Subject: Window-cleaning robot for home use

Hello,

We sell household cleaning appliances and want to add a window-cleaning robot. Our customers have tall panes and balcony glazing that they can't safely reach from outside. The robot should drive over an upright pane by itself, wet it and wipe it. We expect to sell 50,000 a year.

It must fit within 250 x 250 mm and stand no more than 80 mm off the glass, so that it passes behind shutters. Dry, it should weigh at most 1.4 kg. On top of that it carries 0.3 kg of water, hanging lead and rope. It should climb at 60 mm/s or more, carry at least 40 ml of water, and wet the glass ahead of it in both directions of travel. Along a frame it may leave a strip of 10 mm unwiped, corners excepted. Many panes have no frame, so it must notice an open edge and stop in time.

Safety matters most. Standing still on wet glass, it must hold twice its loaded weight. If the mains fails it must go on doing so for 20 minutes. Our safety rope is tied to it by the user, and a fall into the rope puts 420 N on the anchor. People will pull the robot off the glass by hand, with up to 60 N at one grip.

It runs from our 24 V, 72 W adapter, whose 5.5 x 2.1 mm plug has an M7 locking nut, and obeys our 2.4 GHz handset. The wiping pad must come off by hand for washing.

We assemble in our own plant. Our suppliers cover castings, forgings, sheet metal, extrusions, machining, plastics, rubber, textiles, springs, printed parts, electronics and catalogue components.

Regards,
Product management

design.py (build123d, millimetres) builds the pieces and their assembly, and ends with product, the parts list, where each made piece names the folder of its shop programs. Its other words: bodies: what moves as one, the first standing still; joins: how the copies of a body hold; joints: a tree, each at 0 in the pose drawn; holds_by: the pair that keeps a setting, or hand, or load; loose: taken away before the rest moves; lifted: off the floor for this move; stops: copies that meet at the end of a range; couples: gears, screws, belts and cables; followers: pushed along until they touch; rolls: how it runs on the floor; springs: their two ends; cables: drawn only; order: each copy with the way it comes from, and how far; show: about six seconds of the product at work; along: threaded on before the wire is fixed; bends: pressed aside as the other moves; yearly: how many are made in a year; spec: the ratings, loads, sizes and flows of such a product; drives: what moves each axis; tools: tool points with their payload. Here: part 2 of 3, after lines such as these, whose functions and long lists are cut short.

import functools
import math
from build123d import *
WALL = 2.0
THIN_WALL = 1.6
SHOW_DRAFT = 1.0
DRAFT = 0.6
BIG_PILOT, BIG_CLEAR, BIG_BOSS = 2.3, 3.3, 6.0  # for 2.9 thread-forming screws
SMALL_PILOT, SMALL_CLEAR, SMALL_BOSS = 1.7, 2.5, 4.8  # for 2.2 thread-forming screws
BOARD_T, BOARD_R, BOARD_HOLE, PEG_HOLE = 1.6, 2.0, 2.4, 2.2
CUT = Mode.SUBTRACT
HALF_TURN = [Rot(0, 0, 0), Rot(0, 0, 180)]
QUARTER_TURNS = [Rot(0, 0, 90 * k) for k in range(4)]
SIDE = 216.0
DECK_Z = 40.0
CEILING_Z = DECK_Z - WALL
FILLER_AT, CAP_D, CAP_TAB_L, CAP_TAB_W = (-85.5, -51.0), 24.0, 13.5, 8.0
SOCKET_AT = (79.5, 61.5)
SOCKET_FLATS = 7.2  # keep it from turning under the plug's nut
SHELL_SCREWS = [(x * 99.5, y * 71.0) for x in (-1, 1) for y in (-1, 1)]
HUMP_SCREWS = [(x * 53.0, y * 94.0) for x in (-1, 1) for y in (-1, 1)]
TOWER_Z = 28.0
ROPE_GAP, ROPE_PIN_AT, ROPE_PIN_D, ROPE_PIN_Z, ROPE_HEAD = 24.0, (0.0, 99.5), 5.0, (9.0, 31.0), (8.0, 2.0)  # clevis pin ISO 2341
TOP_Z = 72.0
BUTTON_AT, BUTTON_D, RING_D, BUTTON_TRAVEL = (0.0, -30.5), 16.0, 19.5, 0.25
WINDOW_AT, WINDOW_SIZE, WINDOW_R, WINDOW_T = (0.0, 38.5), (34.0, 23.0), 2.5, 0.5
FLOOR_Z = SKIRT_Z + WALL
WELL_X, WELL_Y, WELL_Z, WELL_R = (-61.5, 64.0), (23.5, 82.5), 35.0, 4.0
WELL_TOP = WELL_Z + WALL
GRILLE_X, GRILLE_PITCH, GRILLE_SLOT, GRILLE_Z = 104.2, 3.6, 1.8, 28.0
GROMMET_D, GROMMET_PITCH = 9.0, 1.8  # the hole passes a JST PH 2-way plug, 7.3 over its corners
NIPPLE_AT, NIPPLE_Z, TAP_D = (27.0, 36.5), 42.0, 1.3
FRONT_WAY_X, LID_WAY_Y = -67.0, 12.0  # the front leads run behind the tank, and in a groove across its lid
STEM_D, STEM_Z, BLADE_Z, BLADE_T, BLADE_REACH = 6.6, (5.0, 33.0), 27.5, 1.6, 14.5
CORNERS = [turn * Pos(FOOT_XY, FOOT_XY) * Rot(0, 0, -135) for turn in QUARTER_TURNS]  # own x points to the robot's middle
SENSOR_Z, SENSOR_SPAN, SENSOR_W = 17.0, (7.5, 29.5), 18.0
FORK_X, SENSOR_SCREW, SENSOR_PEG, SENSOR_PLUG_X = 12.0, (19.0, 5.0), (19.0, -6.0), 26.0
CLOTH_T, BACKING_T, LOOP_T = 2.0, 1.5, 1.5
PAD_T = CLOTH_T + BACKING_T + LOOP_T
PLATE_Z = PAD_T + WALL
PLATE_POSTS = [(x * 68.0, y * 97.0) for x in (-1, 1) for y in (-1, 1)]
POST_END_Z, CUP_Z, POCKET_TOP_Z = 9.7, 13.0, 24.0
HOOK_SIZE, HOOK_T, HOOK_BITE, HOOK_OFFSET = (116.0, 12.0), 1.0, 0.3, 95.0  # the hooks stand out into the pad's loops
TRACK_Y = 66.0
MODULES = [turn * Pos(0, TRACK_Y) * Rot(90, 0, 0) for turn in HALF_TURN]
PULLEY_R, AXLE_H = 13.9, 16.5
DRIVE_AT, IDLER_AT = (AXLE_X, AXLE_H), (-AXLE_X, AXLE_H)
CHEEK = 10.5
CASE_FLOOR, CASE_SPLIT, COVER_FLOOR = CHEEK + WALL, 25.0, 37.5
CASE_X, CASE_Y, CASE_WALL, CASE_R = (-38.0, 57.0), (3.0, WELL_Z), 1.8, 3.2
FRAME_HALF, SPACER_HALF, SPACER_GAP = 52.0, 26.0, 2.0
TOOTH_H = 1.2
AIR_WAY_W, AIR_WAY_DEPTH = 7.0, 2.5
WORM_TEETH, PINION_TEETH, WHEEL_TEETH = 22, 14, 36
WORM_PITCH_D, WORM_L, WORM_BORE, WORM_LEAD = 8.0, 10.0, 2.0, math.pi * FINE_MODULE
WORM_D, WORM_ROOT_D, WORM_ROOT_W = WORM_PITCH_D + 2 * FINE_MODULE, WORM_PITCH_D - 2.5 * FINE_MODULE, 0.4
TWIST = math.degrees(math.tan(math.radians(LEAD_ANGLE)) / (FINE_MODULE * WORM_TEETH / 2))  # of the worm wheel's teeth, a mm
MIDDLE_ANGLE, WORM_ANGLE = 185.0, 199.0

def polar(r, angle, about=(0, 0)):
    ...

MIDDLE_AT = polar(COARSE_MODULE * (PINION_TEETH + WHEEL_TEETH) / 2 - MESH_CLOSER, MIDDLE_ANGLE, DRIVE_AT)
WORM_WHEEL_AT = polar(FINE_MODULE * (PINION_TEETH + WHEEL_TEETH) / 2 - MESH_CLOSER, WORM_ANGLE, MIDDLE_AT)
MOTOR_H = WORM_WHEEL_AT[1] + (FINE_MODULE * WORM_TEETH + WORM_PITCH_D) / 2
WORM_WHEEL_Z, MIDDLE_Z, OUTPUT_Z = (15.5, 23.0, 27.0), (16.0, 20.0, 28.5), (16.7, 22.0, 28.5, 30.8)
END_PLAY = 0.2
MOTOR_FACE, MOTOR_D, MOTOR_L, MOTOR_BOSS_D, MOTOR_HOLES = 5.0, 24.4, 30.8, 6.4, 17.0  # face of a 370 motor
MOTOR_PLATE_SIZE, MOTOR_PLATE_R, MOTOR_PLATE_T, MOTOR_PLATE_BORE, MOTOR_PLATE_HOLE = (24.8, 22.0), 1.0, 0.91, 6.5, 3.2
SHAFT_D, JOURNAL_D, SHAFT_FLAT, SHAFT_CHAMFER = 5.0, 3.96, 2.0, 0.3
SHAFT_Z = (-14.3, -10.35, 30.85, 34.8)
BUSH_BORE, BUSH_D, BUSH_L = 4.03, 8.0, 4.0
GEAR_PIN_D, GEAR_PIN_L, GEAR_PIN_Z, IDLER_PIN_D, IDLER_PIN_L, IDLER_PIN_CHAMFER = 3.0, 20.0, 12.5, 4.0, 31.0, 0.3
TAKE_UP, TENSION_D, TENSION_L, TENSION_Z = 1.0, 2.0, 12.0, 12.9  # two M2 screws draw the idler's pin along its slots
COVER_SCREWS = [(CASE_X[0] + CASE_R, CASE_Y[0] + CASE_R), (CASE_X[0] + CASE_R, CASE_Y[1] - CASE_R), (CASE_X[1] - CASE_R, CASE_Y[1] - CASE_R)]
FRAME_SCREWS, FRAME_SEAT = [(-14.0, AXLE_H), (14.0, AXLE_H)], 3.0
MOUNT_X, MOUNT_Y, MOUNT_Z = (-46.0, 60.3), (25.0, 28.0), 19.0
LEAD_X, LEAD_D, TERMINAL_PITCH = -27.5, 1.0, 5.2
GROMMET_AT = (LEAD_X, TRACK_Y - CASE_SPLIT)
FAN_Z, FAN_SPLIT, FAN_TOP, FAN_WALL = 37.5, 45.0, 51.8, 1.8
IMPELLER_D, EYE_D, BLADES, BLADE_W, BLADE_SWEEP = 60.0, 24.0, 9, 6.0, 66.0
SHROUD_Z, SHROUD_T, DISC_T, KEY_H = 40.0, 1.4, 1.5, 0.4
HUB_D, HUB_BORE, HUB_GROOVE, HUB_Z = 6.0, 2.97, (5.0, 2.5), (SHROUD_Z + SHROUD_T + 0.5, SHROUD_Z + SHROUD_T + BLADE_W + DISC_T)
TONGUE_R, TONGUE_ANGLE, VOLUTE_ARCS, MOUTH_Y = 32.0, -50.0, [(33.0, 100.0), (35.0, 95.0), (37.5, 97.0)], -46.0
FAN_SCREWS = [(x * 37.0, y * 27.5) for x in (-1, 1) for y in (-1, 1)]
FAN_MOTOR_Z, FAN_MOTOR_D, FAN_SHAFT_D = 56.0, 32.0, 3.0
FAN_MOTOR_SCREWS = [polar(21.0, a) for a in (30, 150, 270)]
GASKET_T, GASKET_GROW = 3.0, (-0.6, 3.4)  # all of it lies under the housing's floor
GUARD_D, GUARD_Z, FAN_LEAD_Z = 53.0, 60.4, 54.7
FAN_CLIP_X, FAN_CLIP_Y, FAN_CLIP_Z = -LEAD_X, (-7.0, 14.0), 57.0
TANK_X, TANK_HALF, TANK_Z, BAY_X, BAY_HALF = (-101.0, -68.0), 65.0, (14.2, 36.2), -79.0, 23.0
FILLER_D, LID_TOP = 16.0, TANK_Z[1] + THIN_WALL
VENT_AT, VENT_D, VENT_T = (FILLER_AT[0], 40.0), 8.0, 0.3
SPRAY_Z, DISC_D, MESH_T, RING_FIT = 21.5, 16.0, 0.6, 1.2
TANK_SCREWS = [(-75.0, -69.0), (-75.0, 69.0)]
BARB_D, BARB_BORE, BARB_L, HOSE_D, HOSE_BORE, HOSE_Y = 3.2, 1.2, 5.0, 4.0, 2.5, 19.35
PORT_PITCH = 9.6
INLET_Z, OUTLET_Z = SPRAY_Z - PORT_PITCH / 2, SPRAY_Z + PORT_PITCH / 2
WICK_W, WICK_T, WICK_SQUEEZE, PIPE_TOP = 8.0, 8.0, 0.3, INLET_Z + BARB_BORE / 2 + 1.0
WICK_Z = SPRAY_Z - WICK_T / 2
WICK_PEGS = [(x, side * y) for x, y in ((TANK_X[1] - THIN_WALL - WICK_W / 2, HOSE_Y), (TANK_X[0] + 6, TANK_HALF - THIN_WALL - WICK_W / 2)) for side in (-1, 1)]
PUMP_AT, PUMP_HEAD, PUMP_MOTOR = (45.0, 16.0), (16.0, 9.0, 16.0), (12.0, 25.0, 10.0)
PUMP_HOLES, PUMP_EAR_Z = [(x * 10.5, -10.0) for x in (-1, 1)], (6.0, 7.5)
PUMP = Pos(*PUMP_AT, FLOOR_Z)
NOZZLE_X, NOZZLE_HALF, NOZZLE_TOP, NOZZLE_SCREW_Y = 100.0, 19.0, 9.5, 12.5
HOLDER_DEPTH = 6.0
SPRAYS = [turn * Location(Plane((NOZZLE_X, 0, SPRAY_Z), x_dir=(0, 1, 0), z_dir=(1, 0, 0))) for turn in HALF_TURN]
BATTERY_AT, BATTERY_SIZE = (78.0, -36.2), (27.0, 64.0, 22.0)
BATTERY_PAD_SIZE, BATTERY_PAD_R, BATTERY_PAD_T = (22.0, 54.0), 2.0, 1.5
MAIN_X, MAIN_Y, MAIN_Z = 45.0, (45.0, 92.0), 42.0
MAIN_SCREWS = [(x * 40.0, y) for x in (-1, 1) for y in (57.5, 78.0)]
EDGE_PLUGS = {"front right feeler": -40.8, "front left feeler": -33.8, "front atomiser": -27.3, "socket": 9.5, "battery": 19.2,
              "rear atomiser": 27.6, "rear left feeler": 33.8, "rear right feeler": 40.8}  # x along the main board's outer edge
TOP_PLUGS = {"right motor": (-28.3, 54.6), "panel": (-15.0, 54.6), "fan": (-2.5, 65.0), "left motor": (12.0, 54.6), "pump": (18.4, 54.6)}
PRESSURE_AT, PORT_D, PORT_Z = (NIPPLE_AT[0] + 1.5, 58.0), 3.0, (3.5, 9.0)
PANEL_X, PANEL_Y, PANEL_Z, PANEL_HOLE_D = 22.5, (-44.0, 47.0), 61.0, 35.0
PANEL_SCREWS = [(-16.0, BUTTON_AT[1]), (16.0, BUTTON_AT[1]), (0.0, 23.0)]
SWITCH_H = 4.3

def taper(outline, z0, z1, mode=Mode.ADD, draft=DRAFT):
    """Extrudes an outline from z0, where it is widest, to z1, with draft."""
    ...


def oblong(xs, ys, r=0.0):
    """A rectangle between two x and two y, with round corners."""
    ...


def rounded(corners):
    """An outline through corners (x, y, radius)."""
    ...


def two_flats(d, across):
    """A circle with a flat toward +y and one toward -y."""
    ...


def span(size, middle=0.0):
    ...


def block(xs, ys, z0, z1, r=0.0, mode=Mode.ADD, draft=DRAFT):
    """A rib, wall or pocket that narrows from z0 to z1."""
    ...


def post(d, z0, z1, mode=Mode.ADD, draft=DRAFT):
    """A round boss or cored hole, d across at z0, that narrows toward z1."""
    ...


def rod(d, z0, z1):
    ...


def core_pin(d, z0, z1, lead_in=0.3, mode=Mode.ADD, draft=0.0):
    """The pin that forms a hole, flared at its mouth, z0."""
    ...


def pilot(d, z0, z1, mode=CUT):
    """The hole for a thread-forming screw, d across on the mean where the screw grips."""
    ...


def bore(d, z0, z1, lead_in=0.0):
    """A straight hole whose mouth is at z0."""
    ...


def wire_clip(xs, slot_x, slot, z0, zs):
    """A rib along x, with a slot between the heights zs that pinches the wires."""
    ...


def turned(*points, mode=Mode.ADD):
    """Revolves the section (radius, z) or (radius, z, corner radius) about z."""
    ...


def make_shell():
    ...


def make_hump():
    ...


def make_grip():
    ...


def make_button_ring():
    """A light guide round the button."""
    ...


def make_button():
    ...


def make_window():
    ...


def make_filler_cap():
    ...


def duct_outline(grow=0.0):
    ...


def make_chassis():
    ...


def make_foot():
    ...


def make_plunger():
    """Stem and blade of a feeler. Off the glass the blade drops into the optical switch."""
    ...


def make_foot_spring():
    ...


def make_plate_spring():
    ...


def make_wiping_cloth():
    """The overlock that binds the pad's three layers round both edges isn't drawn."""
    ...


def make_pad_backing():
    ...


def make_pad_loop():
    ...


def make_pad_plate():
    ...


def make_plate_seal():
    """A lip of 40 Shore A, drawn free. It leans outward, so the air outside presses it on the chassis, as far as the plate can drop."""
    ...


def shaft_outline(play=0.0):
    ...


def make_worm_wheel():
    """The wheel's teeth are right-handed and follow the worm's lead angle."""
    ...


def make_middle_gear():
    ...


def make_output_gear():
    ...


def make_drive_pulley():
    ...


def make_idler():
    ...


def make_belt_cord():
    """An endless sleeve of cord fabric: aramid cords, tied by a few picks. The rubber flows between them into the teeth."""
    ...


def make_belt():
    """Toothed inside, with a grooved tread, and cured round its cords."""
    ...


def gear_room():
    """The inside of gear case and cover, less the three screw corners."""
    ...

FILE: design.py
def screw_corners(reach):
    with BuildSketch() as corners:
        for x, y in COVER_SCREWS:
            out_x, out_y = math.copysign(10, x), math.copysign(10, y - AXLE_H)
            add(oblong((x - math.copysign(reach, x), x + out_x), (y - math.copysign(reach, out_y), y + out_y), reach))
    return corners.sketch


def motor_cradle(floor):
    """Two saddles for the motor and stops for its plate, from a floor to the split."""
    way = math.copysign(1, CASE_SPLIT - floor)
    with BuildPart() as cradle:
        for x in (MOTOR_FACE - 0.95, MOTOR_FACE - MOTOR_L + 5):
            block(span(1.7, x), (CASE_Y[0] + 1, CASE_Y[1] - 1), floor, CASE_SPLIT - way * 0.3)
        with Locations((0, MOTOR_H, CASE_SPLIT)):
            Cylinder(MOTOR_D / 2 + 0.05, 2 * MOTOR_L, rotation=(0, 90, 0), mode=CUT)
        for side in (-1, 1):
            block(span(1.5, MOTOR_FACE + MOTOR_PLATE_T + 0.85), span(5, MOTOR_H + side * 7.5), floor, floor + way * 4)
    return cradle.part


def idler_seat(way):
    """The pad on a cheek that carries one end of the idler's pin."""
    with BuildPart() as seat:
        block((-FRAME_HALF, IDLER_AT[0] + 5), span(IDLER_PIN_D + 2 * WALL, AXLE_H), way * CASE_FLOOR, way * IDLER_PIN_L / 2)
    return seat.part


def take_up(way):
    """The slot in which the pin slides, and the channel of the screw that draws it."""
    with BuildPart() as room:
        with BuildSketch(mode=Mode.PRIVATE) as slot:
            with Locations(IDLER_AT):
                SlotCenterToCenter(2 * TAKE_UP, IDLER_PIN_D + 0.06)
        taper(slot.sketch, way * CHEEK, way * IDLER_PIN_L / 2, draft=-DRAFT)
        block((-FRAME_HALF - 1, IDLER_AT[0]), span(TENSION_D + 0.3, AXLE_H), way * IDLER_PIN_L / 2, way * (TENSION_Z - TENSION_D / 2 - 0.1))
    return room.part


def make_gear_case():
    ear_draft = (MOUNT_Z - CASE_FLOOR) * math.tan(math.radians(DRAFT))
    with BuildPart() as case:
        block(CASE_X, (CASE_Y[0], CASE_Y[1] + 0.3), CASE_FLOOR, CASE_SPLIT, CASE_R)
        cheek = [(-FRAME_HALF, CASE_Y[0], 8), (CASE_X[1], CASE_Y[0], CASE_R), (CASE_X[1], CASE_Y[1] + 0.3, CASE_R), (-FRAME_HALF, CASE_Y[1] + 0.3, CASE_R)]
        taper(rounded(cheek), CHEEK, CASE_FLOOR, draft=0)
        taper(gear_room(), CASE_SPLIT, CASE_FLOOR, CUT)
        add(motor_cradle(CASE_FLOOR))
        for xs in ((MOUNT_X[0] - 3.5, CASE_X[0] + 1), (CASE_X[1] - 1, MOUNT_X[1] + 3.2)):  # the ears
            block(xs, (MOUNT_Y[0] - ear_draft, MOUNT_Y[1] + ear_draft), CASE_FLOOR, MOUNT_Z + 3.5)
        block(span(SIDE), (CASE_Y[1], CASE_Y[1] + 1), 0, CASE_SPLIT, mode=CUT, draft=0)  # the flat seat against the well's roof
        add(mount_holes(), mode=CUT)
        for at, top in ((WORM_WHEEL_AT, WORM_WHEEL_Z[0]), (MIDDLE_AT, MIDDLE_Z[0])):
            with Locations(at):
                post(6.2, CASE_FLOOR, top - END_PLAY)
                bore(GEAR_PIN_D + 0.04, top - END_PLAY, GEAR_PIN_Z - 0.1, 0.3)
        with Locations(DRIVE_AT):
            post(9.0, CASE_FLOOR, OUTPUT_Z[0] - END_PLAY)
            bore(SHAFT_D + 0.6, OUTPUT_Z[0] - END_PLAY, CHEEK, 0.3)
        add(idler_seat(1))
        add(take_up(1), mode=CUT)
        with Locations(*FRAME_SCREWS):
            post(BIG_BOSS, CHEEK, FRAME_SEAT)
            pilot(BIG_PILOT, FRAME_SEAT, CHEEK + 0.8)
        with Locations(*COVER_SCREWS):
            pilot(SMALL_PILOT, CASE_SPLIT, CASE_FLOOR + 0.5)
        block(span(3.0, LEAD_X), span(6, CASE_Y[1] - 1), CASE_SPLIT, CASE_SPLIT - 1.8, mode=CUT, draft=3)  # the motor's lead
    return case.part


def mount_holes():
    """The screw holes in the gear case's ears, run out to its top."""
    with BuildPart() as holes:
        with Locations(*[Location(Plane((x, 0, MOUNT_Z), z_dir=(0, 1, 0))) for x in MOUNT_X]):
            post(BIG_CLEAR + 0.1, CASE_Y[1], MOUNT_Y[0] - 0.5)
    return holes.part


def make_gear_cover():
    top = COVER_FLOOR + WALL
    with BuildPart() as cover:
        block(CASE_X, CASE_Y, CASE_SPLIT, top, CASE_R)
        taper(gear_room(), CASE_SPLIT, COVER_FLOOR, CUT)
        taper(screw_corners(2.7), top, CASE_SPLIT + WALL, CUT)
        add(motor_cradle(COVER_FLOOR))
        block(span(AIR_WAY_W + 2 * CASE_WALL, NIPPLE_AT[0]), (CASE_Y[1] - AIR_WAY_DEPTH - CASE_WALL, CASE_Y[1] - 1), COVER_FLOOR, CASE_SPLIT)
        block(span(AIR_WAY_W, NIPPLE_AT[0]), span(2 * AIR_WAY_DEPTH, CASE_Y[1]), top, CASE_SPLIT + CASE_WALL, 1, CUT)  # keeps the pressure tap open to the well
        for at, end in ((WORM_WHEEL_AT, WORM_WHEEL_Z[2]), (MIDDLE_AT, MIDDLE_Z[2])):
            with Locations(at):
                post(6.2, COVER_FLOOR, end + END_PLAY)
                bore(GEAR_PIN_D + 0.04, end + END_PLAY, GEAR_PIN_Z + GEAR_PIN_L + 0.1, 0.4)
                post(3.0, top, GEAR_PIN_Z + GEAR_PIN_L + 1.6, CUT)
        with Locations(DRIVE_AT):
            mouth = OUTPUT_Z[3] + END_PLAY
            post(BUSH_D + 3.8, COVER_FLOOR, mouth)
            bore(BUSH_D - 0.08, mouth, mouth + BUSH_L, 0.3)
            bore(BUSH_D - 1.6, mouth, COVER_FLOOR)
        with Locations(*COVER_SCREWS):
            bore(SMALL_CLEAR, CASE_SPLIT, CASE_SPLIT + WALL)
        block(span(3.0, LEAD_X), span(6, CASE_Y[1] - 1), CASE_SPLIT, CASE_SPLIT + 1.8, mode=CUT, draft=3)  # the motor's lead
    return cover.part


def make_track_frame():
    """The outer cheek, with the box that spaces it from the gear case. The belt runs clear of the box: the pulleys alone bear on it."""
    box = span(2 * (PULLEY_R - TOOTH_H - SPACER_GAP), AXLE_H)
    with BuildPart() as frame:
        block(span(2 * FRAME_HALF), CASE_Y, -CASE_FLOOR, -CHEEK, 8, draft=0)
        block(span(2 * SPACER_HALF), box, -CHEEK, CHEEK - 0.1, 3)
        block(span(2 * (SPACER_HALF - CASE_WALL)), (box[0] + CASE_WALL, box[1] - CASE_WALL), CHEEK, -CHEEK, 1.2, CUT)
        block(span(1.5), (box[0] + 1, box[1] - 1), -CHEEK, CHEEK - 2)
        with Locations(*FRAME_SCREWS):
            post(9.8, -CHEEK, FRAME_SEAT + 1.5)
            post(6.4, -CASE_FLOOR, FRAME_SEAT - WALL, CUT)
            bore(BIG_BOSS + 0.05, FRAME_SEAT + 1.5, FRAME_SEAT, 0.3)
            bore(BIG_CLEAR, FRAME_SEAT, FRAME_SEAT - WALL)
        with Locations(DRIVE_AT):
            post(BUSH_D + 3.8, -CASE_FLOOR, -CHEEK - BUSH_L - 1)
            bore(BUSH_D - 0.08, -CHEEK, -CHEEK - BUSH_L, 0.3)
            bore(BUSH_D - 2.4, -CHEEK, -CHEEK - BUSH_L - 1)
        add(idler_seat(-1))
        add(take_up(-1), mode=CUT)
    return frame.part


def make_idler_pin():
    """Tapped across at both ends for the tension screws."""
    with BuildPart() as pin:
        rod(IDLER_PIN_D, *span(IDLER_PIN_L))
        chamfer(pin.edges().filter_by(GeomType.CIRCLE), IDLER_PIN_CHAMFER)
        with Locations((0, 0, -TENSION_Z), (0, 0, TENSION_Z)):
            Cylinder(TENSION_D / 2, 2 * IDLER_PIN_D, rotation=(0, 90, 0), mode=CUT)
    return pin.part


def make_bush():
    inner, outer, lead_in = BUSH_BORE / 2, BUSH_D / 2, 0.3
    end = [(inner, lead_in), (inner + 0.2, lead_in), (inner + 0.2 + lead_in, 0), (outer - 0.2 - lead_in, 0), (outer - 0.2, lead_in), (outer, lead_in)]
    with BuildPart() as bush:
        turned(*end, *[(r, BUSH_L - z) for r, z in reversed(end)])
    return bush.part


def make_output_shaft():
    tip, shoulder, far_shoulder, far_tip = SHAFT_Z
    with BuildPart() as shaft:
        rod(JOURNAL_D, tip, far_tip)
        chamfer(shaft.edges().filter_by(GeomType.CIRCLE), SHAFT_CHAMFER)
        taper(shaft_outline(), shoulder, far_shoulder, draft=0)
    return shaft.part


def make_worm():
    """One right-handed start; the groove crosses +x at z = 0."""
    root, out = WORM_ROOT_D / 2, WORM_D / 2 + 0.2
    mouth = WORM_ROOT_W / 2 + (out - root) * math.tan(math.radians(20))
    with BuildPart() as groove:
        with BuildLine():
            turn = Helix(WORM_LEAD, WORM_LEAD, root)
        with BuildSketch(Plane.XZ):
            Polygon((root, -WORM_ROOT_W / 2), (out, -mouth), (out, mouth), (root, WORM_ROOT_W / 2), align=None)
        sweep(path=turn, is_frenet=True)
    with BuildPart() as worm:
        rod(WORM_D, 0, WORM_L)
        for k in range(-1, math.ceil(WORM_L / WORM_LEAD) + 1):
            add(groove.part.moved(Pos(0, 0, k * WORM_LEAD)), mode=CUT)
        bore(WORM_BORE, 0, WORM_L)
    return worm.part


def make_motor_plate():
    with BuildPart() as plate:
        with BuildSketch():
            RectangleRounded(*MOTOR_PLATE_SIZE, MOTOR_PLATE_R)
            Circle(MOTOR_PLATE_BORE / 2, mode=CUT)
            with GridLocations(MOTOR_HOLES, 1, 2, 1):
                Circle(MOTOR_PLATE_HOLE / 2, mode=CUT)
        extrude(amount=MOTOR_PLATE_T)
    return plate.part


# ================================================================ fan
def volute_outline(grow=0.0, mouth=MOUTH_Y):
    """The spiral room round the impeller, which turns anticlockwise from above, and its outlet."""
    tongue = polar(TONGUE_R, TONGUE_ANGLE)
    with BuildSketch() as outline:
        with BuildLine():
            at, heading = Vector(tongue), Vector(polar(1, TONGUE_ANGLE + 88))
            for r, turn in VOLUTE_ARCS:
                arc = JernArc(at, heading, r, turn)
                at, heading = arc @ 1, arc % 1
            lip = at + heading * ((MOUTH_Y + 1 - at.Y) / heading.Y)
            Polyline(at, lip, (lip.X, -SIDE), (tongue[0], -SIDE), tongue)
        make_face()
        if grow:
            offset(amount=grow, kind=Kind.INTERSECTION)
        add(oblong(span(SIDE), (mouth, SIDE)), mode=Mode.INTERSECT)
    return outline.sketch


def volute_room(floor):
    """The air's room from the split to a floor or roof, run out past the mouth."""
    with BuildPart() as room:
        taper(volute_outline(mouth=MOUTH_Y - 40), FAN_SPLIT, floor)
    return room.part


def volute_half(outside):
    way = math.copysign(1, outside - FAN_SPLIT)
    with BuildPart() as half:
        taper(volute_outline(FAN_WALL), FAN_SPLIT, outside)
        with BuildSketch(mode=Mode.PRIVATE) as ears:
            for x, y in FAN_SCREWS:
                SlotCenterPoint((x * 0.8, y * 0.8), (x, y), 7)
        taper(ears.sketch, FAN_SPLIT, FAN_SPLIT + way * FAN_WALL, draft=0)
        add(volute_room(outside - way * FAN_WALL), mode=CUT)
        with Locations(*FAN_SCREWS):
            bore(BIG_CLEAR - 0.2, FAN_SPLIT, FAN_SPLIT + way * FAN_WALL)
    return half.part


def make_fan_housing():
    with BuildPart() as housing:
        add(volute_half(FAN_Z))
        bore(EYE_D + 2 * SHROUD_T + 1.2, FAN_Z, FAN_Z + FAN_WALL)
    return housing.part


def make_fan_cover():
    with BuildPart() as cover:
        add(volute_half(FAN_TOP))
        post(GUARD_D, FAN_TOP, GUARD_Z)  # keeps the leads off the rotor
        post(GUARD_D - 2.8, GUARD_Z, FAN_TOP, CUT)
        block(span(2.6), span(6, GUARD_D / 2), GUARD_Z, FAN_LEAD_Z - 1.4, mode=CUT)  # grips the motor's own lead
        for y in FAN_CLIP_Y:
            with Locations((0, y)):
                add(wire_clip((math.sqrt((GUARD_D / 2 - 0.7) ** 2 - y**2), FAN_CLIP_X + 2.2), FAN_CLIP_X, LEAD_D + 0.1, FAN_TOP, (FAN_TOP, FAN_CLIP_Z)))
        post(13.4, FAN_TOP, FAN_MOTOR_Z - 0.5)
        core_pin(10.2, FAN_MOTOR_Z - 0.5, FAN_TOP - FAN_WALL, 0.4, CUT, DRAFT)  # centres the motor's bearing tube
        with Locations(*FAN_MOTOR_SCREWS):
            post(SMALL_BOSS, FAN_TOP, FAN_MOTOR_Z)
            pilot(SMALL_PILOT, FAN_MOTOR_Z, FAN_TOP - FAN_WALL)
    return cover.part


def blade_outline(width, start=0.0, end=1.0):
    inner, outer = EYE_D / 2 + 1, IMPELLER_D / 2 - 0.8
    camber = Edge.make_three_point_arc(polar(inner, 0), polar(math.sqrt(inner * outer), -BLADE_SWEEP / 2), polar(outer, -BLADE_SWEEP))
    with BuildSketch() as blade:
        SlotArc(camber.trim(start, end), width)
    return blade.sketch


def make_impeller():
    low = SHROUD_Z + SHROUD_T
    disc = low + BLADE_W
    with BuildPart() as impeller:
        turned((0, HUB_Z[0]), (HUB_D / 2 + 1.3, HUB_Z[0]), (HUB_D / 2 + 1.6, disc - 1.2), (HUB_D / 2 + 2.8, disc),
               (IMPELLER_D / 2, disc), (IMPELLER_D / 2, disc + DISC_T), (0, disc + DISC_T))
        with PolarLocations(0, BLADES):
            taper(blade_outline(1.3), disc, low)
            taper(blade_outline(1.0, 0.15, 0.8), low, low - KEY_H, draft=0)  # locates the shroud, and melts in the weld
        add(hub_blank(), mode=CUT)
    return impeller.part


def hub_blank():
    (low, top), r, root = HUB_Z, HUB_D / 2, HUB_GROOVE[0] / 2
    below, above = span(HUB_GROOVE[1], (low + top) / 2)
    with BuildPart() as blank:
        turned((0, low), (r, low), (r, below), (root, below), (root, above), (r, above), (r, top), (0, top))
    return blank.part


def make_impeller_hub():
    """A knurled insert, moulded into the impeller and pressed on the motor's shaft."""
    with BuildPart() as hub:
        add(hub_blank())
        bore(HUB_BORE, HUB_Z[1], HUB_Z[0], 0.3)
    return hub.part


def make_shroud():
    eye, top = EYE_D / 2, SHROUD_Z + SHROUD_T
    with BuildPart() as shroud:
        turned((eye, FAN_Z + 0.3), (eye + SHROUD_T, FAN_Z + 0.3), (eye + SHROUD_T, SHROUD_Z), (IMPELLER_D / 2, SHROUD_Z), (IMPELLER_D / 2, top), (eye, top, 0.8))
        with PolarLocations(0, BLADES):
            taper(blade_outline(1.1, 0.15, 0.8), top, top - KEY_H, CUT, 0)
    return shroud.part


def make_fan_gasket():
    with BuildPart() as gasket:
        with BuildSketch():
            add(duct_outline(GASKET_GROW[1]))
            add(duct_outline(GASKET_GROW[0]), mode=CUT)
        extrude(amount=GASKET_T)
    return gasket.part


# ================================================================ tank and atomisers
def tank_outline(inset=0.0):
    (front, back), r, bay_r = TANK_X, 4.0 - inset, 2.0 + inset
    half = [(back - inset, TANK_HALF - inset, r), (front + inset, TANK_HALF - inset, r), (front + inset, BAY_HALF + inset, r), (BAY_X + inset, BAY_HALF + inset, bay_r)]
    return rounded(half + [(x, -y, radius) for x, y, radius in half[::-1]])


# The water runs in a loop: felt, suction port, pump, rear atomiser, a pipe across the tank's neck, front atomiser, return port.
TANK_PORTS = {name: Location(Plane((x - way * THIN_WALL / 2, y, z), z_dir=(way, 0, 0))) for name, x, y, z, way in (
    ("suction", TANK_X[1], HOSE_Y, SPRAY_Z, 1), ("pipe in", TANK_X[1], 0, INLET_Z, 1), ("pipe out", BAY_X, 0, INLET_Z, -1), ("return", BAY_X, 0, OUTLET_Z, -1))}


def barb(z0, z1):
    """A hose spigot from z0 to its tip at z1."""
    way = math.copysign(1, z1 - z0)
    turned((0, z0), (BARB_D / 2, z0), (BARB_D / 2 - 0.05, z1 - way * 0.25), (BARB_D / 2 - 0.35, z1), (0, z1))


def port_depth(name):
    """Where a port's bore ends: inside the wall, or in the pipe's middle."""
    return (BAY_X - TANK_X[1] + THIN_WALL) / 2 if "pipe" in name else -THIN_WALL


def wick_corners():
    wall = THIN_WALL - WICK_SQUEEZE
    front, back, end, width = TANK_X[0] + wall, TANK_X[1] - wall, TANK_HALF - wall, WICK_W + WICK_SQUEEZE
    half = [(back, end, 3), (front, end, 3), (front, end - width, 1), (back - width, end - width, 2)]
    return half + [(x, -y, r) for x, y, r in half[::-1]]


def make_wick():
    """Polyester felt, squeezed in the tank's neck against the suction port. It reaches all four corners, so one part of it is always under water."""
    with BuildPart() as wick:
        taper(rounded(wick_corners()), 0, WICK_T, draft=0)
    return wick.part


def make_tank():
    bottom, top = TANK_Z
    with BuildPart() as tank:
        for end in TANK_Z:
            taper(tank_outline(), SPRAY_Z, end)
        with Locations(*TANK_PORTS.values()):
            barb(0, THIN_WALL / 2 + BARB_L)
        for x, y in TANK_SCREWS:
            block(span(7, x), (math.copysign(TANK_HALF - 4, y), y + math.copysign(3.5, y)), SPRAY_Z, SPRAY_Z + WALL, 3, draft=0)
        taper(tank_outline(THIN_WALL), top, bottom + THIN_WALL, CUT)
        block((BAY_X + 0.8, TANK_X[1] - 0.8), span(BARB_BORE + 2.2), bottom + THIN_WALL, PIPE_TOP)  # the pipe
        with Locations(*WICK_PEGS):
            post(2.4, bottom + THIN_WALL, PIPE_TOP)
        for name, port in TANK_PORTS.items():
            with Locations(port):
                bore(BARB_BORE, THIN_WALL / 2 + BARB_L, port_depth(name))
        with Locations(*TANK_SCREWS):
            bore(BIG_CLEAR, SPRAY_Z, SPRAY_Z + WALL)
    return tank.part


def make_tank_lid():
    seam = TANK_Z[1]
    with BuildPart() as lid:
        taper(tank_outline(), seam, LID_TOP, draft=0)
        taper(tank_outline(THIN_WALL + 0.1) - tank_outline(THIN_WALL + 1.3), seam - 1.5, seam, draft=0)  # tongue for the weld
        with Locations(FILLER_AT):
            post(FILLER_D + 2.8, seam, seam - 3)
            bore(FILLER_D, LID_TOP, seam - 3, 0.5)
        with Locations(*WICK_PEGS):  # they pinch the wick against the floor's pegs
            post(2.4, seam, 2 * SPRAY_Z - PIPE_TOP)
        block((BAY_X - 1, TANK_X[1] + 1), span(2.0, LID_WAY_Y), LID_TOP, LID_TOP - 0.65, mode=CUT, draft=0)  # the front atomiser's lead
        with Locations(VENT_AT):  # lets air in as the water goes
            bore(VENT_D + 0.6, LID_TOP, LID_TOP - VENT_T)
            bore(2.0, LID_TOP, seam)
    return lid.part


SPRAY_STACK = 2 * RING_FIT + MESH_T


def make_nozzle():
    """The plate that clamps the disc; z is the way of the mist."""
    with BuildPart() as nozzle:
        with BuildSketch():
            add(oblong(span(2 * NOZZLE_HALF), (FLOOR_Z - SPRAY_Z, NOZZLE_TOP), 1))
            Circle(NOZZLE_TOP - 0.3)
        extrude(amount=WALL)
        post(8.0, WALL, GRILLE_X - NOZZLE_X, draft=3)
        with GridLocations(2 * NOZZLE_SCREW_Y, 1, 2, 1):
            post(SMALL_BOSS, 0, THIN_WALL - HOLDER_DEPTH)
            pilot(SMALL_PILOT, THIN_WALL - HOLDER_DEPTH, 1.0)
        post(6.0, GRILLE_X - NOZZLE_X, 0, CUT, 12)
    return nozzle.part


def make_atomiser_holder():
    """Water flows through its chamber, from the lower spigot to the upper, and takes the air with it."""
    back, outer = -HOLDER_DEPTH, DISC_D / 2 + 1.5
    with BuildPart() as holder:
        post(2 * outer, back, 0, draft=SHOW_DRAFT)
        block(span(2 * NOZZLE_SCREW_Y + 6.4), span(6.4), back, back + THIN_WALL, 3)
        with GridLocations(1, PORT_PITCH, 1, 2):
            barb(back, back - BARB_L)
        post(DISC_D + 0.35, 0, -SPRAY_STACK, CUT)
        post(DISC_D - 3.6, 0, back + THIN_WALL, CUT)
        with GridLocations(1, PORT_PITCH, 1, 2):
            bore(BARB_BORE, back - BARB_L, back + THIN_WALL)
        block(span(1.8), span(4, outer - 1), 0, -RING_FIT - MESH_T - 0.6, mode=CUT, draft=0)  # the disc's lead
        with GridLocations(2 * NOZZLE_SCREW_Y, 1, 2, 1):
            bore(SMALL_CLEAR, back, back + THIN_WALL)
    return holder.part


# ================================================================ boards and battery pads
def bare_board(xs, ys, holes):
    with BuildPart() as board:
        with BuildSketch():
            add(oblong(xs, ys, BOARD_R))
            for at, d in holes:
                with Locations(at):
                    Circle(d / 2, mode=CUT)
        extrude(amount=BOARD_T)
    return board.part


MAIN_BOARD = (span(2 * MAIN_X), MAIN_Y, [(at, BOARD_HOLE) for at in MAIN_SCREWS])
PANEL_BOARD = (span(2 * PANEL_X), PANEL_Y, [((0, 0), PANEL_HOLE_D)] + [(at, BOARD_HOLE) for at in PANEL_SCREWS])
SENSOR_BOARD = (SENSOR_SPAN, span(SENSOR_W), [(SENSOR_SCREW, BOARD_HOLE), (SENSOR_PEG, PEG_HOLE)])


def make_main_board():
    return bare_board(*MAIN_BOARD)


def make_panel_board():
    return bare_board(*PANEL_BOARD)


def make_sensor_board():
    return bare_board(*SENSOR_BOARD)


def make_battery_pad():
    with BuildPart() as pad:
        block(span(BATTERY_PAD_SIZE[0]), span(BATTERY_PAD_SIZE[1]), 0, BATTERY_PAD_T, BATTERY_PAD_R, draft=0)
    return pad.part


# ================================================================ bought parts
def screw(d, length, head_d, head_h, pointed=True, flange_d=0.0):
    """A pan head with a cross recess; the shank points to -z."""
    tip = [(0.3 * d / 2.9, -length), (d / 2, 0.8 * d - length)] if pointed else [(d / 2 - 0.35, -length), (d / 2, 0.35 - length)]
    with BuildPart() as part:
        turned((0, -length), *tip, (d / 2, 0), (head_d / 2, 0), (head_d / 2, head_h, head_h / 2), (0, head_h))
        if flange_d:
            rod(flange_d, 0, 0.7)
        with PolarLocations(0, 2, angular_range=180):
            block(span(head_d / 2), span(d / 5), head_h, head_h / 2, mode=CUT, draft=0)
    return part.part


def dowel(d, length):
    with BuildPart() as pin:
        rod(d, 0, length)
        chamfer(pin.edges().filter_by(GeomType.CIRCLE), d / 10)
    return pin.part


def make_rope_pin():
    (tip, neck), r = ROPE_PIN_Z, ROPE_PIN_D / 2
    with BuildPart() as pin:
        turned((0, tip), (r - 0.6, tip), (r, tip + 1), (r, neck), (ROPE_HEAD[0] / 2, neck), (ROPE_HEAD[0] / 2, neck + ROPE_HEAD[1], 0.5), (0, neck + ROPE_HEAD[1]))
    return pin.part


def make_pump():
    """A roller head with a port at each side, and its gear motor along -y. The head's underside is at z = 0."""
    (width, depth, height), (motor_w, motor_l, motor_h) = PUMP_HEAD, PUMP_MOTOR
    with BuildPart() as pump:
        with BuildSketch(Plane.XZ):
            add(rounded([(-width / 2, 0, 0), (width / 2, 0, 0), (width / 2, height, 7), (-width / 2, height, 7)]))
        extrude(amount=depth / 2, both=True)
        with BuildSketch(Plane.XZ.offset(depth / 2)):
            with Locations((0, height / 2)):
                add(two_flats(motor_w, motor_h))
        extrude(amount=motor_l)
        block(span(2 * PUMP_HOLES[1][0] + 6), span(6, PUMP_HOLES[1][1]), *PUMP_EAR_Z, 2, draft=0)
        with Locations(*PUMP_HOLES):
            bore(SMALL_CLEAR, *PUMP_EAR_Z)
        with Locations(*[Location(Plane((0, 0, INLET_Z - FLOOR_Z), z_dir=(way, 0, 0))) for way in (-1, 1)]):
            barb(width / 2, width / 2 + BARB_L)
            bore(BARB_BORE, width / 2 + BARB_L, 0)
    return pump.part

def make_drive_motor():
    """A 370 can; the shaft leaves its face along +z."""
    with BuildPart() as can:
        turned((0, 0), (MOTOR_D / 2, 0, 0.8), (MOTOR_D / 2, -MOTOR_L, 0.5), (3.2, -MOTOR_L), (3.2, -MOTOR_L - 2), (0, -MOTOR_L - 2))
        rod(MOTOR_BOSS_D, 0, 1.7)
        bore(2.06, 1.7, -MOTOR_L)
        with GridLocations(MOTOR_HOLES, 1, 2, 1):
            bore(3.0, 0, -4)
        with Locations(*[(x, 6) for x in span(TERMINAL_PITCH)]):  # terminals
            block(span(0.5), span(2), -MOTOR_L, -MOTOR_L - 3, draft=0)
    return can.part


WORM_X = WORM_WHEEL_AT[0] - WORM_L / 2


def make_drive_motor_shaft():
    tip = WORM_X + WORM_L - 0.5 - MOTOR_FACE
    with BuildPart() as shaft:
        rod(WORM_BORE, -MOTOR_L, tip)
        rod(WORM_BORE + 0.02, tip - WORM_L + 1, tip - 1)  # the knurl that grips the worm
    return shaft.part


def make_fan_stator():
    """Flange, bearing tube and wound stack of the fan motor; the flange's underside is at z = 0."""
    with BuildPart() as stator:
        with BuildSketch():
            Circle(FAN_MOTOR_D / 2 - 2)
            for x, y in FAN_MOTOR_SCREWS:
                SlotCenterPoint((x / 2, y / 2), (x, y), 6)
        extrude(amount=1.0)
        rod(10.0, FAN_TOP - FAN_WALL + 0.2 - FAN_MOTOR_Z, 10)
        with BuildSketch(Plane.XY.offset(3)):
            Circle(FAN_MOTOR_D / 2 - 3)
            with PolarLocations(FAN_MOTOR_D / 2 - 5, 9):
                Rectangle(8, 1.6, mode=CUT)
        extrude(amount=6.5)
        bore(FAN_SHAFT_D + 0.06, 10, -10)
        with Locations(*FAN_MOTOR_SCREWS):
            bore(SMALL_CLEAR, 0, 1)
    return stator.part


def make_fan_rotor():
    r = FAN_MOTOR_D / 2
    with BuildPart() as rotor:
        turned((0, 12), (r, 12, 1), (r, 2), (r - 2.6, 2), (r - 2.6, 10.6), (4, 10.6), (4, 10.05), (0, 10.05))
        rod(FAN_SHAFT_D, HUB_Z[0] - FAN_MOTOR_Z, 11)
        with PolarLocations(9, 6):
            bore(4.5, 12, 10)
    return rotor.part


def make_socket():
    """For a 5.5 x 2.1 plug whose nut locks on the M7 collar. The deck's face is at z = 0."""
    with BuildPart() as socket:
        turned((0, -11), (3.3, -11), (3.3, -8), (4, -8), (4, 0), (5.25, 0), (5.25, 1.2, 0.4), (3.5, 1.2), (3.5, 4.5, 0.3), (2.85, 4.5), (2.85, -5), (1, -5), (1, 3, 0.8), (0, 3))
        with GridLocations(1, SOCKET_FLATS + 2, 1, 2):
            block(span(10), span(2), 0, -8, mode=CUT, draft=0)
        with GridLocations(4, 1, 2, 1):  # solder tags
            block(span(0.5), span(2), -11, -14, draft=0)
    return socket.part


def make_socket_nut():
    with BuildPart() as nut:
        with BuildSketch():
            RegularPolygon(13 / 2, 6, major_radius=False)
            Circle(4, mode=CUT)
        extrude(amount=4)
    return nut.part


def make_battery():
    with BuildPart() as pack:
        Box(*BATTERY_SIZE)
        fillet(pack.edges().filter_by(Axis.Y), 1.5)
    return pack.part


def make_atomiser_disc():
    with BuildPart() as disc:
        rod(DISC_D, 0, MESH_T)
        bore(5.0, MESH_T, 0.1)  # the bare mesh inside the piezo ring
    return disc.part


def make_o_ring():
    with BuildPart() as ring:
        Torus((13 + 1.5) / 2, 1.5 / 2)
    return ring.part


def hose(*corners):
    with BuildPart() as tube:
        with BuildLine() as path:
            FilletPolyline(*corners, radius=3 * HOSE_D) if len(corners) > 2 else Line(*corners)
        with BuildSketch(Plane(corners[0], z_dir=Vector(corners[1]) - Vector(corners[0]))):
            Circle(HOSE_D / 2)
            Circle(HOSE_BORE / 2, mode=CUT)
        sweep(path=path.wire())
    return tube.part


HOSE_END = NOZZLE_X - HOLDER_DEPTH - 0.5


def make_front_hose():
    return hose((BAY_X - 0.5, 0, 0), (-HOSE_END, 0, 0))


def make_suction_hose():
    x, y = PUMP_AT[0] - PUMP_HEAD[0] / 2 - 0.5, PUMP_AT[1]
    return hose((TANK_X[1] + 0.5, HOSE_Y, SPRAY_Z), (-56, HOSE_Y, SPRAY_Z), (x - 20, HOSE_Y, INLET_Z), (x - 7, y, INLET_Z), (x, y, INLET_Z))


def make_rear_hose():
    x, y = PUMP_AT[0] + PUMP_HEAD[0] / 2 + 0.5, PUMP_AT[1]
    return hose((x, y, INLET_Z), (x + 9, y, INLET_Z), (HOSE_END - 10, 0, INLET_Z), (HOSE_END, 0, INLET_Z))


def make_return_hose():
    """From the rear atomiser over the pump's motor, and along the duct's left side to the tank's pipe."""
    over = FLOOR_Z + PUMP_HEAD[2] + 0.5
    return hose((HOSE_END, 0, OUTLET_Z), (74, 0, OUTLET_Z), (56, 0, over), (24, -HOSE_Y, over), (-22, -HOSE_Y, OUTLET_Z), (-56, 0, INLET_Z), (TANK_X[1] + 0.5, 0, INLET_Z))


def make_pressure_tube():
    bend = MAIN_TOP + PORT_Z[1] + 0.5
    ends = [(*NIPPLE_AT, WELL_TOP + 0.5), (*PRESSURE_AT, MAIN_TOP + PORT_Z[0] + 0.5)]
    with BuildPart() as tube:
        with BuildLine() as path:
            rise = Line(ends[0], (*NIPPLE_AT, bend))
            arch = TangentArc(rise @ 1, (*PRESSURE_AT, bend), tangent=(0, 0, 1))
            Line(arch @ 1, ends[1])
        with BuildSketch(Plane(ends[0])):
            Circle(HOSE_D / 2)
            Circle(HOSE_BORE / 2, mode=CUT)
        sweep(path=path.wire())
    return tube.part


def make_pressure_sensor():
    with BuildPart() as sensor:
        block(span(7), span(7), 0, PORT_Z[0], draft=0)
        rod(PORT_D, *PORT_Z)
        bore(1.2, PORT_Z[1], 1.5)
    return sensor.part


def make_grommet():
    """A plug that seals two wires; the roof's top is at z = 0. The wires go in from the side, through a cut that the hole presses shut."""
    r = GROMMET_D / 2
    with BuildPart() as grommet:
        turned((0, -WALL), (r - 0.2, -WALL), (r + 0.4, -WALL + 0.5), (r + 0.4, 0), (r + 1.3, 0), (r + 1.3, 1.4, 0.5), (0, 1.4))
        with GridLocations(1, GROMMET_PITCH, 1, 2):
            bore(LEAD_D, 1.4, -WALL)
        block(span(0.02), (-GROMMET_D, GROMMET_PITCH / 2), 1.4, -WALL, mode=CUT, draft=0)
    return grommet.part


def make_vent_patch():
    with BuildPart() as patch:
        rod(VENT_D, 0, VENT_T)
    return patch.part


def make_hook_strip():
    with BuildPart() as strip:
        block(span(HOOK_SIZE[0]), span(HOOK_SIZE[1]), 0, HOOK_T, draft=0)
    return strip.part


def make_optical_switch():
    with BuildPart() as fork:
        block(span(6), span(13), 0, 10, draft=0)
        block(span(6), span(5), 10, 2.5, mode=CUT, draft=0)
    return fork.part


def make_power_switch():
    with BuildPart() as switch:
        block(span(6), span(6), 0, SWITCH_H - 0.8, 0.4, draft=0)
        bore(3.6, SWITCH_H, 1.5 - BUTTON_TRAVEL)
    return switch.part


def make_switch_key():
    with BuildPart() as key:
        rod(3.5, 1.5, SWITCH_H)
    return key.part


# ================================================================ where the pieces stand
def meshing(angle, teeth, other_teeth, toward):
    """The turn of a gear that lies in the direction toward from one that is turned by angle."""
    return toward + 180 + 180 / other_teeth + (toward - angle) * teeth / other_teeth


MIDDLE_TURN = meshing(0, WHEEL_TEETH, PINION_TEETH, MIDDLE_ANGLE)
WORM_WHEEL_TURN = meshing(MIDDLE_TURN, WHEEL_TEETH, PINION_TEETH, WORM_ANGLE)
WORM_TURN = (WORM_WHEEL_TURN + TWIST * (CASE_SPLIT - WORM_WHEEL_Z[1]) - 90) * WORM_TEETH - 360 * WORM_L / 2 / WORM_LEAD
MOTORS = [m * Location(Plane((MOTOR_FACE, MOTOR_H, CASE_SPLIT), x_dir=(0, 0, -1), z_dir=(1, 0, 0))) for m in MODULES]
WORMS = [m * Location(Plane((WORM_X, MOTOR_H, CASE_SPLIT), x_dir=(0, -1, 0), z_dir=(1, 0, 0))) * Rot(0, 0, WORM_TURN) for m in MODULES]
HEAD_DOWN = Rot(180, 0, 0)
SENSOR_TOP, MAIN_TOP, PANEL_TOP = SENSOR_Z + BOARD_T, MAIN_Z + BOARD_T, PANEL_Z + BOARD_T
BATTERY_Z = (FLOOR_Z + CEILING_Z) / 2

if __name__ == "__main__":
    big_screw, small_screw, long_screw = screw(2.9, 9.5, 5.5, 2.4), screw(2.2, 6.5, 4.2, 1.8), screw(2.2, 9.5, 4.2, 1.8)
    motor_screw, flanged_screw = screw(3.0, 4.0, 5.6, 2.4, pointed=False), screw(2.9, 9.5, 5.5, 2.4, flange_d=8.0)
    tension_screw, gear_pin, idler_pin = screw(TENSION_D, TENSION_L, 4.0, 1.6, pointed=False), dowel(GEAR_PIN_D, GEAR_PIN_L), make_idler_pin()
    belt_cord, front_hose = make_belt_cord(), make_front_hose()
    grip, foot, plunger, foot_spring, plate_spring = make_grip(), make_foot(), make_plunger(), make_foot_spring(), make_plate_spring()
    sensor_board, optical_switch, hook_strip, battery_pad = make_sensor_board(), make_optical_switch(), make_hook_strip(), make_battery_pad()
    gear_case, gear_cover, track_frame, belt = make_gear_case(), make_gear_cover(), make_track_frame(), make_belt()
    worm, worm_wheel, middle_gear, output_gear = make_worm(), make_worm_wheel(), make_middle_gear(), make_output_gear()
    output_shaft, bush, drive_pulley, idler = make_output_shaft(), make_bush(), make_drive_pulley(), make_idler()
    drive_motor, drive_motor_shaft, motor_plate, grommet = make_drive_motor(), make_drive_motor_shaft(), make_motor_plate(), make_grommet()
    nozzle, atomiser_holder, atomiser_disc, o_ring = make_nozzle(), make_atomiser_holder(), make_atomiser_disc(), make_o_ring()
    assembly = Compound(children=[
        Location() * make_chassis(),  # Chassis-1
        Location() * make_shell(),  # Shell-1
        *[Pos(x, y, TOWER_Z - WALL) * HEAD_DOWN * big_screw for x, y in SHELL_SCREWS],  # Shell screw
        Location() * make_hump(),  # Hump-1
        *[Pos(x, y, CEILING_Z) * HEAD_DOWN * big_screw for x, y in HUMP_SCREWS],  # Hump screw
        *[turn * grip for turn in HALF_TURN],  # Grip
        Pos(BUTTON_AT) * make_button_ring(),  # Button ring-1
        Pos(BUTTON_AT) * make_button(),  # Button-1
        Pos(*WINDOW_AT, TOP_Z - WINDOW_T) * make_window(),  # Window-1
        Pos(FILLER_AT) * make_filler_cap(),  # Filler cap-1
        Pos(*SOCKET_AT, DECK_Z) * make_socket(),  # Socket-1
        Pos(*SOCKET_AT, CEILING_Z - 4) * make_socket_nut(),  # Socket nut-1
        Pos(ROPE_PIN_AT) * make_rope_pin(),  # Rope pin-1
        *[corner * foot for corner in CORNERS],  # Foot
        *[corner * plunger for corner in CORNERS],  # Plunger
        *[corner * Pos(0, 0, STEM_Z[0] - WALL) * HEAD_DOWN * small_screw for corner in CORNERS],  # Foot screw
        *[corner * Pos(0, 0, WALL) * foot_spring for corner in CORNERS],  # Foot spring
        *[corner * Pos(0, 0, SENSOR_Z) * sensor_board for corner in CORNERS],  # Sensor board
        *[corner * Pos(FORK_X, 0, SENSOR_TOP) * optical_switch for corner in CORNERS],  # Optical switch
        *[corner * Pos(*SENSOR_SCREW, SENSOR_TOP) * small_screw for corner in CORNERS],  # Sensor screw
        Location() * make_pad_plate(),  # Pad plate-1
        Pos(0, 0, PLATE_Z) * make_plate_seal(),  # Plate seal-1
        *[Pos(x, y, CUP_Z) * plate_spring for x, y in PLATE_POSTS],  # Plate spring
        *[Pos(x, y, POST_END_Z) * HEAD_DOWN * flanged_screw for x, y in PLATE_POSTS],  # Plate screw
        *[turn * Pos(0, HOOK_OFFSET, PAD_T - HOOK_BITE) * hook_strip for turn in QUARTER_TURNS],  # Hook strip
        Pos(0, 0, PAD_T - LOOP_T) * make_pad_loop(),  # Pad loop-1
        Pos(0, 0, CLOTH_T) * make_pad_backing(),  # Pad backing-1
        Location() * make_wiping_cloth(),  # Wiping cloth-1
        *[m * gear_case for m in MODULES],  # Gear case
        *[m * gear_cover for m in MODULES],  # Gear cover
        *[m * track_frame for m in MODULES],  # Track frame
        *[m * Pos(x, y, CASE_SPLIT + WALL) * long_screw for m in MODULES for x, y in COVER_SCREWS],  # Cover screw
        *[m * Pos(x, y, FRAME_SEAT - WALL) * HEAD_DOWN * big_screw for m in MODULES for x, y in FRAME_SCREWS],  # Frame screw
        *[turn * Pos(x, TRACK_Y - MOUNT_Z, MOUNT_Y[0]) * HEAD_DOWN * big_screw for turn in HALF_TURN for x in MOUNT_X],  # Module screw
        *[motor * drive_motor for motor in MOTORS],  # Drive motor
        *[motor * drive_motor_shaft for motor in MOTORS],  # Drive motor shaft
        *[motor * motor_plate for motor in MOTORS],  # Motor plate
        *[motor * Pos(side * MOTOR_HOLES / 2, 0, MOTOR_PLATE_T) * motor_screw for motor in MOTORS for side in (-1, 1)],  # Motor screw
        *[place * worm for place in WORMS],  # Worm
        *[m * Pos(WORM_WHEEL_AT) * Rot(0, 0, WORM_WHEEL_TURN) * worm_wheel for m in MODULES],  # Worm wheel
        *[m * Pos(MIDDLE_AT) * Rot(0, 0, MIDDLE_TURN) * middle_gear for m in MODULES],  # Middle gear
        *[m * Pos(*at, GEAR_PIN_Z) * gear_pin for m in MODULES for at in (WORM_WHEEL_AT, MIDDLE_AT)],  # Gear pin
        *[m * Pos(DRIVE_AT) * output_gear for m in MODULES],  # Output gear
        *[m * Pos(DRIVE_AT) * output_shaft for m in MODULES],  # Output shaft
        *[m * Pos(*DRIVE_AT, z) * bush for m in MODULES for z in (OUTPUT_Z[3] + END_PLAY, -CHEEK - BUSH_L)],  # Bush
        *[m * Pos(DRIVE_AT) * drive_pulley for m in MODULES],  # Drive pulley
        *[m * Pos(IDLER_AT) * Rot(0, 180, 0) * idler for m in MODULES],  # Idler
        *[m * Pos(IDLER_AT) * idler_pin for m in MODULES],  # Idler pin
        *[m * Pos(-FRAME_HALF, AXLE_H, z) * Rot(0, -90, 0) * tension_screw for m in MODULES for z in (-TENSION_Z, TENSION_Z)],  # Tension screw
        *[m * Pos(0, AXLE_H) * belt for m in MODULES],  # Belt
        *[m * Pos(0, AXLE_H) * belt_cord for m in MODULES],  # Belt cord
        *[turn * Pos(*GROMMET_AT, WELL_TOP) * grommet for turn in HALF_TURN],  # Grommet
        Location() * make_fan_housing(),  # Fan housing-1
        Location() * make_fan_cover(),  # Fan cover-1
        Pos(0, 0, FAN_Z - GASKET_T) * make_fan_gasket(),  # Fan gasket-1
        *[Pos(x, y, FAN_SPLIT + FAN_WALL) * big_screw for x, y in FAN_SCREWS],  # Fan screw
        Pos(0, 0, FAN_MOTOR_Z) * make_fan_stator(),  # Fan stator-1
        Pos(0, 0, FAN_MOTOR_Z) * make_fan_rotor(),  # Fan rotor-1
        *[Pos(x, y, FAN_MOTOR_Z + 1) * small_screw for x, y in FAN_MOTOR_SCREWS],  # Fan motor screw
        Location() * make_impeller(),  # Impeller-1
        Location() * make_impeller_hub(),  # Impeller hub-1
        Location() * make_shroud(),  # Shroud-1
        Location() * make_tank(),  # Tank-1
        Pos(0, 0, WICK_Z) * make_wick(),  # Wick-1
        Location() * make_tank_lid(),  # Tank lid-1
        Pos(*VENT_AT, LID_TOP - VENT_T) * make_vent_patch(),  # Vent patch-1
        *[Pos(x, y, SPRAY_Z + WALL) * big_screw for x, y in TANK_SCREWS],  # Tank screw
        *[spray * nozzle for spray in SPRAYS],  # Nozzle
        *[spray * atomiser_holder for spray in SPRAYS],  # Atomiser holder
        *[spray * Pos(0, 0, -RING_FIT - MESH_T) * atomiser_disc for spray in SPRAYS],  # Atomiser disc
        *[spray * Pos(0, 0, z) * o_ring for spray in SPRAYS for z in (-RING_FIT / 2, RING_FIT / 2 - SPRAY_STACK)],  # O-ring
        *[spray * Pos(side * NOZZLE_SCREW_Y, 0, -HOLDER_DEPTH) * HEAD_DOWN * small_screw for spray in SPRAYS for side in (-1, 1)],  # Atomiser screw
        PUMP * make_pump(),  # Pump-1
        *[PUMP * Pos(*at, PUMP_EAR_Z[1]) * small_screw for at in PUMP_HOLES],  # Pump screw
        Location() * make_suction_hose(),  # Suction hose-1
        Location() * make_rear_hose(),  # Rear hose-1
        Location() * make_return_hose(),  # Return hose-1
        *[Pos(0, 0, z) * front_hose for z in (INLET_Z, OUTLET_Z)],  # Front hose
        Pos(*BATTERY_AT, BATTERY_Z) * make_battery(),  # Battery-1
        *[Pos(*BATTERY_AT, z) * battery_pad for z in (FLOOR_Z, CEILING_Z - BATTERY_PAD_T)],  # Battery pad
        Pos(0, 0, MAIN_Z) * make_main_board(),  # Main board-1
        *[Pos(x, y, MAIN_TOP) * small_screw for x, y in MAIN_SCREWS],  # Main board screw
        Pos(*PRESSURE_AT, MAIN_TOP) * make_pressure_sensor(),  # Pressure sensor-1
        Location() * make_pressure_tube(),  # Pressure tube-1
        Pos(0, 0, PANEL_Z) * make_panel_board(),  # Panel board-1
        *[Pos(x, y, PANEL_Z) * HEAD_DOWN * small_screw for x, y in PANEL_SCREWS],  # Panel screw
        Pos(*BUTTON_AT, PANEL_TOP) * make_power_switch(),  # Power switch-1
        Pos(*BUTTON_AT, PANEL_TOP) * make_switch_key(),  # Switch key-1
    ])


# ================================================================ the product
UP, DOWN, ACROSS, ALONG = [0, 0, 1], [0, 0, -1], [0, 1, 0], [1, 0, 0]
TRACKS = [("right", 1), ("left", 2)]
FEELERS = [("rear right feeler", 1), ("front right feeler", 2), ("front left feeler", 3), ("rear left feeler", 4)]
PAIR, PACK, FEELER, DISC, PHASES = ("red", "black"), ("red", "white", "black"), ("red", "yellow", "black"), ("blue", "white"), ("yellow", "green", "blue")
PANEL = ("red", "black", "white", "blue", "orange", "green")
GLOSS_BLACK, BLACK, NATURAL, YELLOW = "#1d1d1f plastic", "black plastic", "#ece8dc plastic", "#eec900 plastic"
DRIVE_MOTOR = "carbon-brush motor 370 with a knurled shaft, 24 V 4.7 W, 9000 rpm free, 6 mNm rated at 7500 rpm and 0.28 A, 36 mNm at stall"
HOSE = "silicone hose 2.5 x 4"
FAN_MOTOR = "outer-rotor brushless motor 32 x 12 with two ball bearings, 24 V 45 W, 1450 rpm/V, 16 mNm rated at 21000 rpm"
TACT_SWITCH = "tact switch 6 x 6 x 4.3, 1.6 N, with its return spring"


def point(place, x=0.0, y=0.0, z=0.0):
    return [round(v, 3) for v in (place * Pos(x, y, z)).position]


def way(place, x=0.0, y=0.0, z=0.0):
    return [round(b - a, 3) for a, b in zip(point(place), point(place, x, y, z))]


def made(name, material, finish, **more):
    return {name: {"folder": name.lower().replace(" ", "_"), "material": material, "finish": finish, **more}}


def bought(name, what, finish, material, grams, **more):
    return {name: {"bought": what, "finish": finish, "material": material, "grams": grams, **more}}


def thread(male, d, pitch, start, end):
    return {"male": male, "d": d, "pitch": pitch, "from": list(start), "to": list(end)}


def copies(name, count, group=1):
    """The names of one group of count copies."""
    return [f"{name}-{(group - 1) * count + k + 1}" for k in range(count)]


def put(names, direction=None, travel=30):
    names = [names] if isinstance(names, str) else names
    return {"put": names, "from": direction, "travel": travel} if direction else {"put": names}


def lead(d, colours, *corners, radius=None, side=(1, 0, 0)):
    """The wires of one lead, side by side along straight runs, with a bend at each corner."""
    radius = radius or d / 2 / math.sin(math.pi / len(colours))
    corners, side = [Vector(c) for c in corners], Vector(side)
    runs = [(b - a).normalized() for a, b in zip(corners, corners[1:])]
    stations = [(corners[0], runs[0], side)]
    for corner, before, after in zip(corners[1:], runs, runs[1:]):
        angle = before.get_angle(after)
        reach = (3.1 * d + radius) * math.tan(math.radians(angle) / 2)
        stations.append((corner - before * reach, before, side))
        side = side.rotate(Axis((0, 0, 0), before.cross(after)), angle)
        stations.append((corner + after * reach, after, side))
    stations.append((corners[-1], runs[-1], side))
    stations = [now for now, last in zip(stations, [None] + stations) if not last or (now[0] - last[0]).length > 0.5]
    return [{"d": d, "finish": f"{colour} plastic", "through": [
        station(at + side.rotate(Axis((0, 0, 0), run), 360 * k / len(colours)) * radius, run) for at, run, side in stations]} for k, colour in enumerate(colours)]


def station(at, run):
    return ["chassis", [round(v, 2) for v in at], [round(v, 3) for v in run]]


def edge_lead(plug, d, colours, y, z, *corners):
    """A lead from a plug on the main board's outer edge, down into the right side bay and on from there."""
    x, level = EDGE_PLUGS[plug], MAIN_TOP + d + 1.2
    return lead(d, colours, (x, MAIN_Y[1] - 1, level), (x, y, level), (x, y, z), *corners)


def motor_lead(sign, *corners):
    """From a track motor's two terminals, up through its grommet and on."""
    x, y = (sign * v for v in GROMMET_AT)
    wires = lead(LEAD_D, PAIR, (x, y, WELL_Z - WALL), *corners, radius=GROMMET_PITCH / 2, side=ACROSS)
    for wire, across in zip(wires, span(-TERMINAL_PITCH)):
        wire["through"].insert(0, station((x, y + across, MOTOR_H + 6.5), UP))
    return wires


def feeler_plug(k, z):
    """The last two corners of a feeler's lead."""
    return point(CORNERS[k - 1], SENSOR_PLUG_X, 0, z), point(CORNERS[k - 1], SENSOR_PLUG_X, 0, SENSOR_TOP + 4)


def disc_end(sign, y, z):
    """The last three corners of an atomiser's lead."""
    x = sign * (NOZZLE_X - RING_FIT - MESH_T / 2)
    return (x, y, z), (x, 0, z), (x, 0, SPRAY_Z + DISC_D / 2)


def top_plug(plug, z):
    return (*TOP_PLUGS[plug], z), (*TOP_PLUGS[plug], MAIN_TOP + 5)
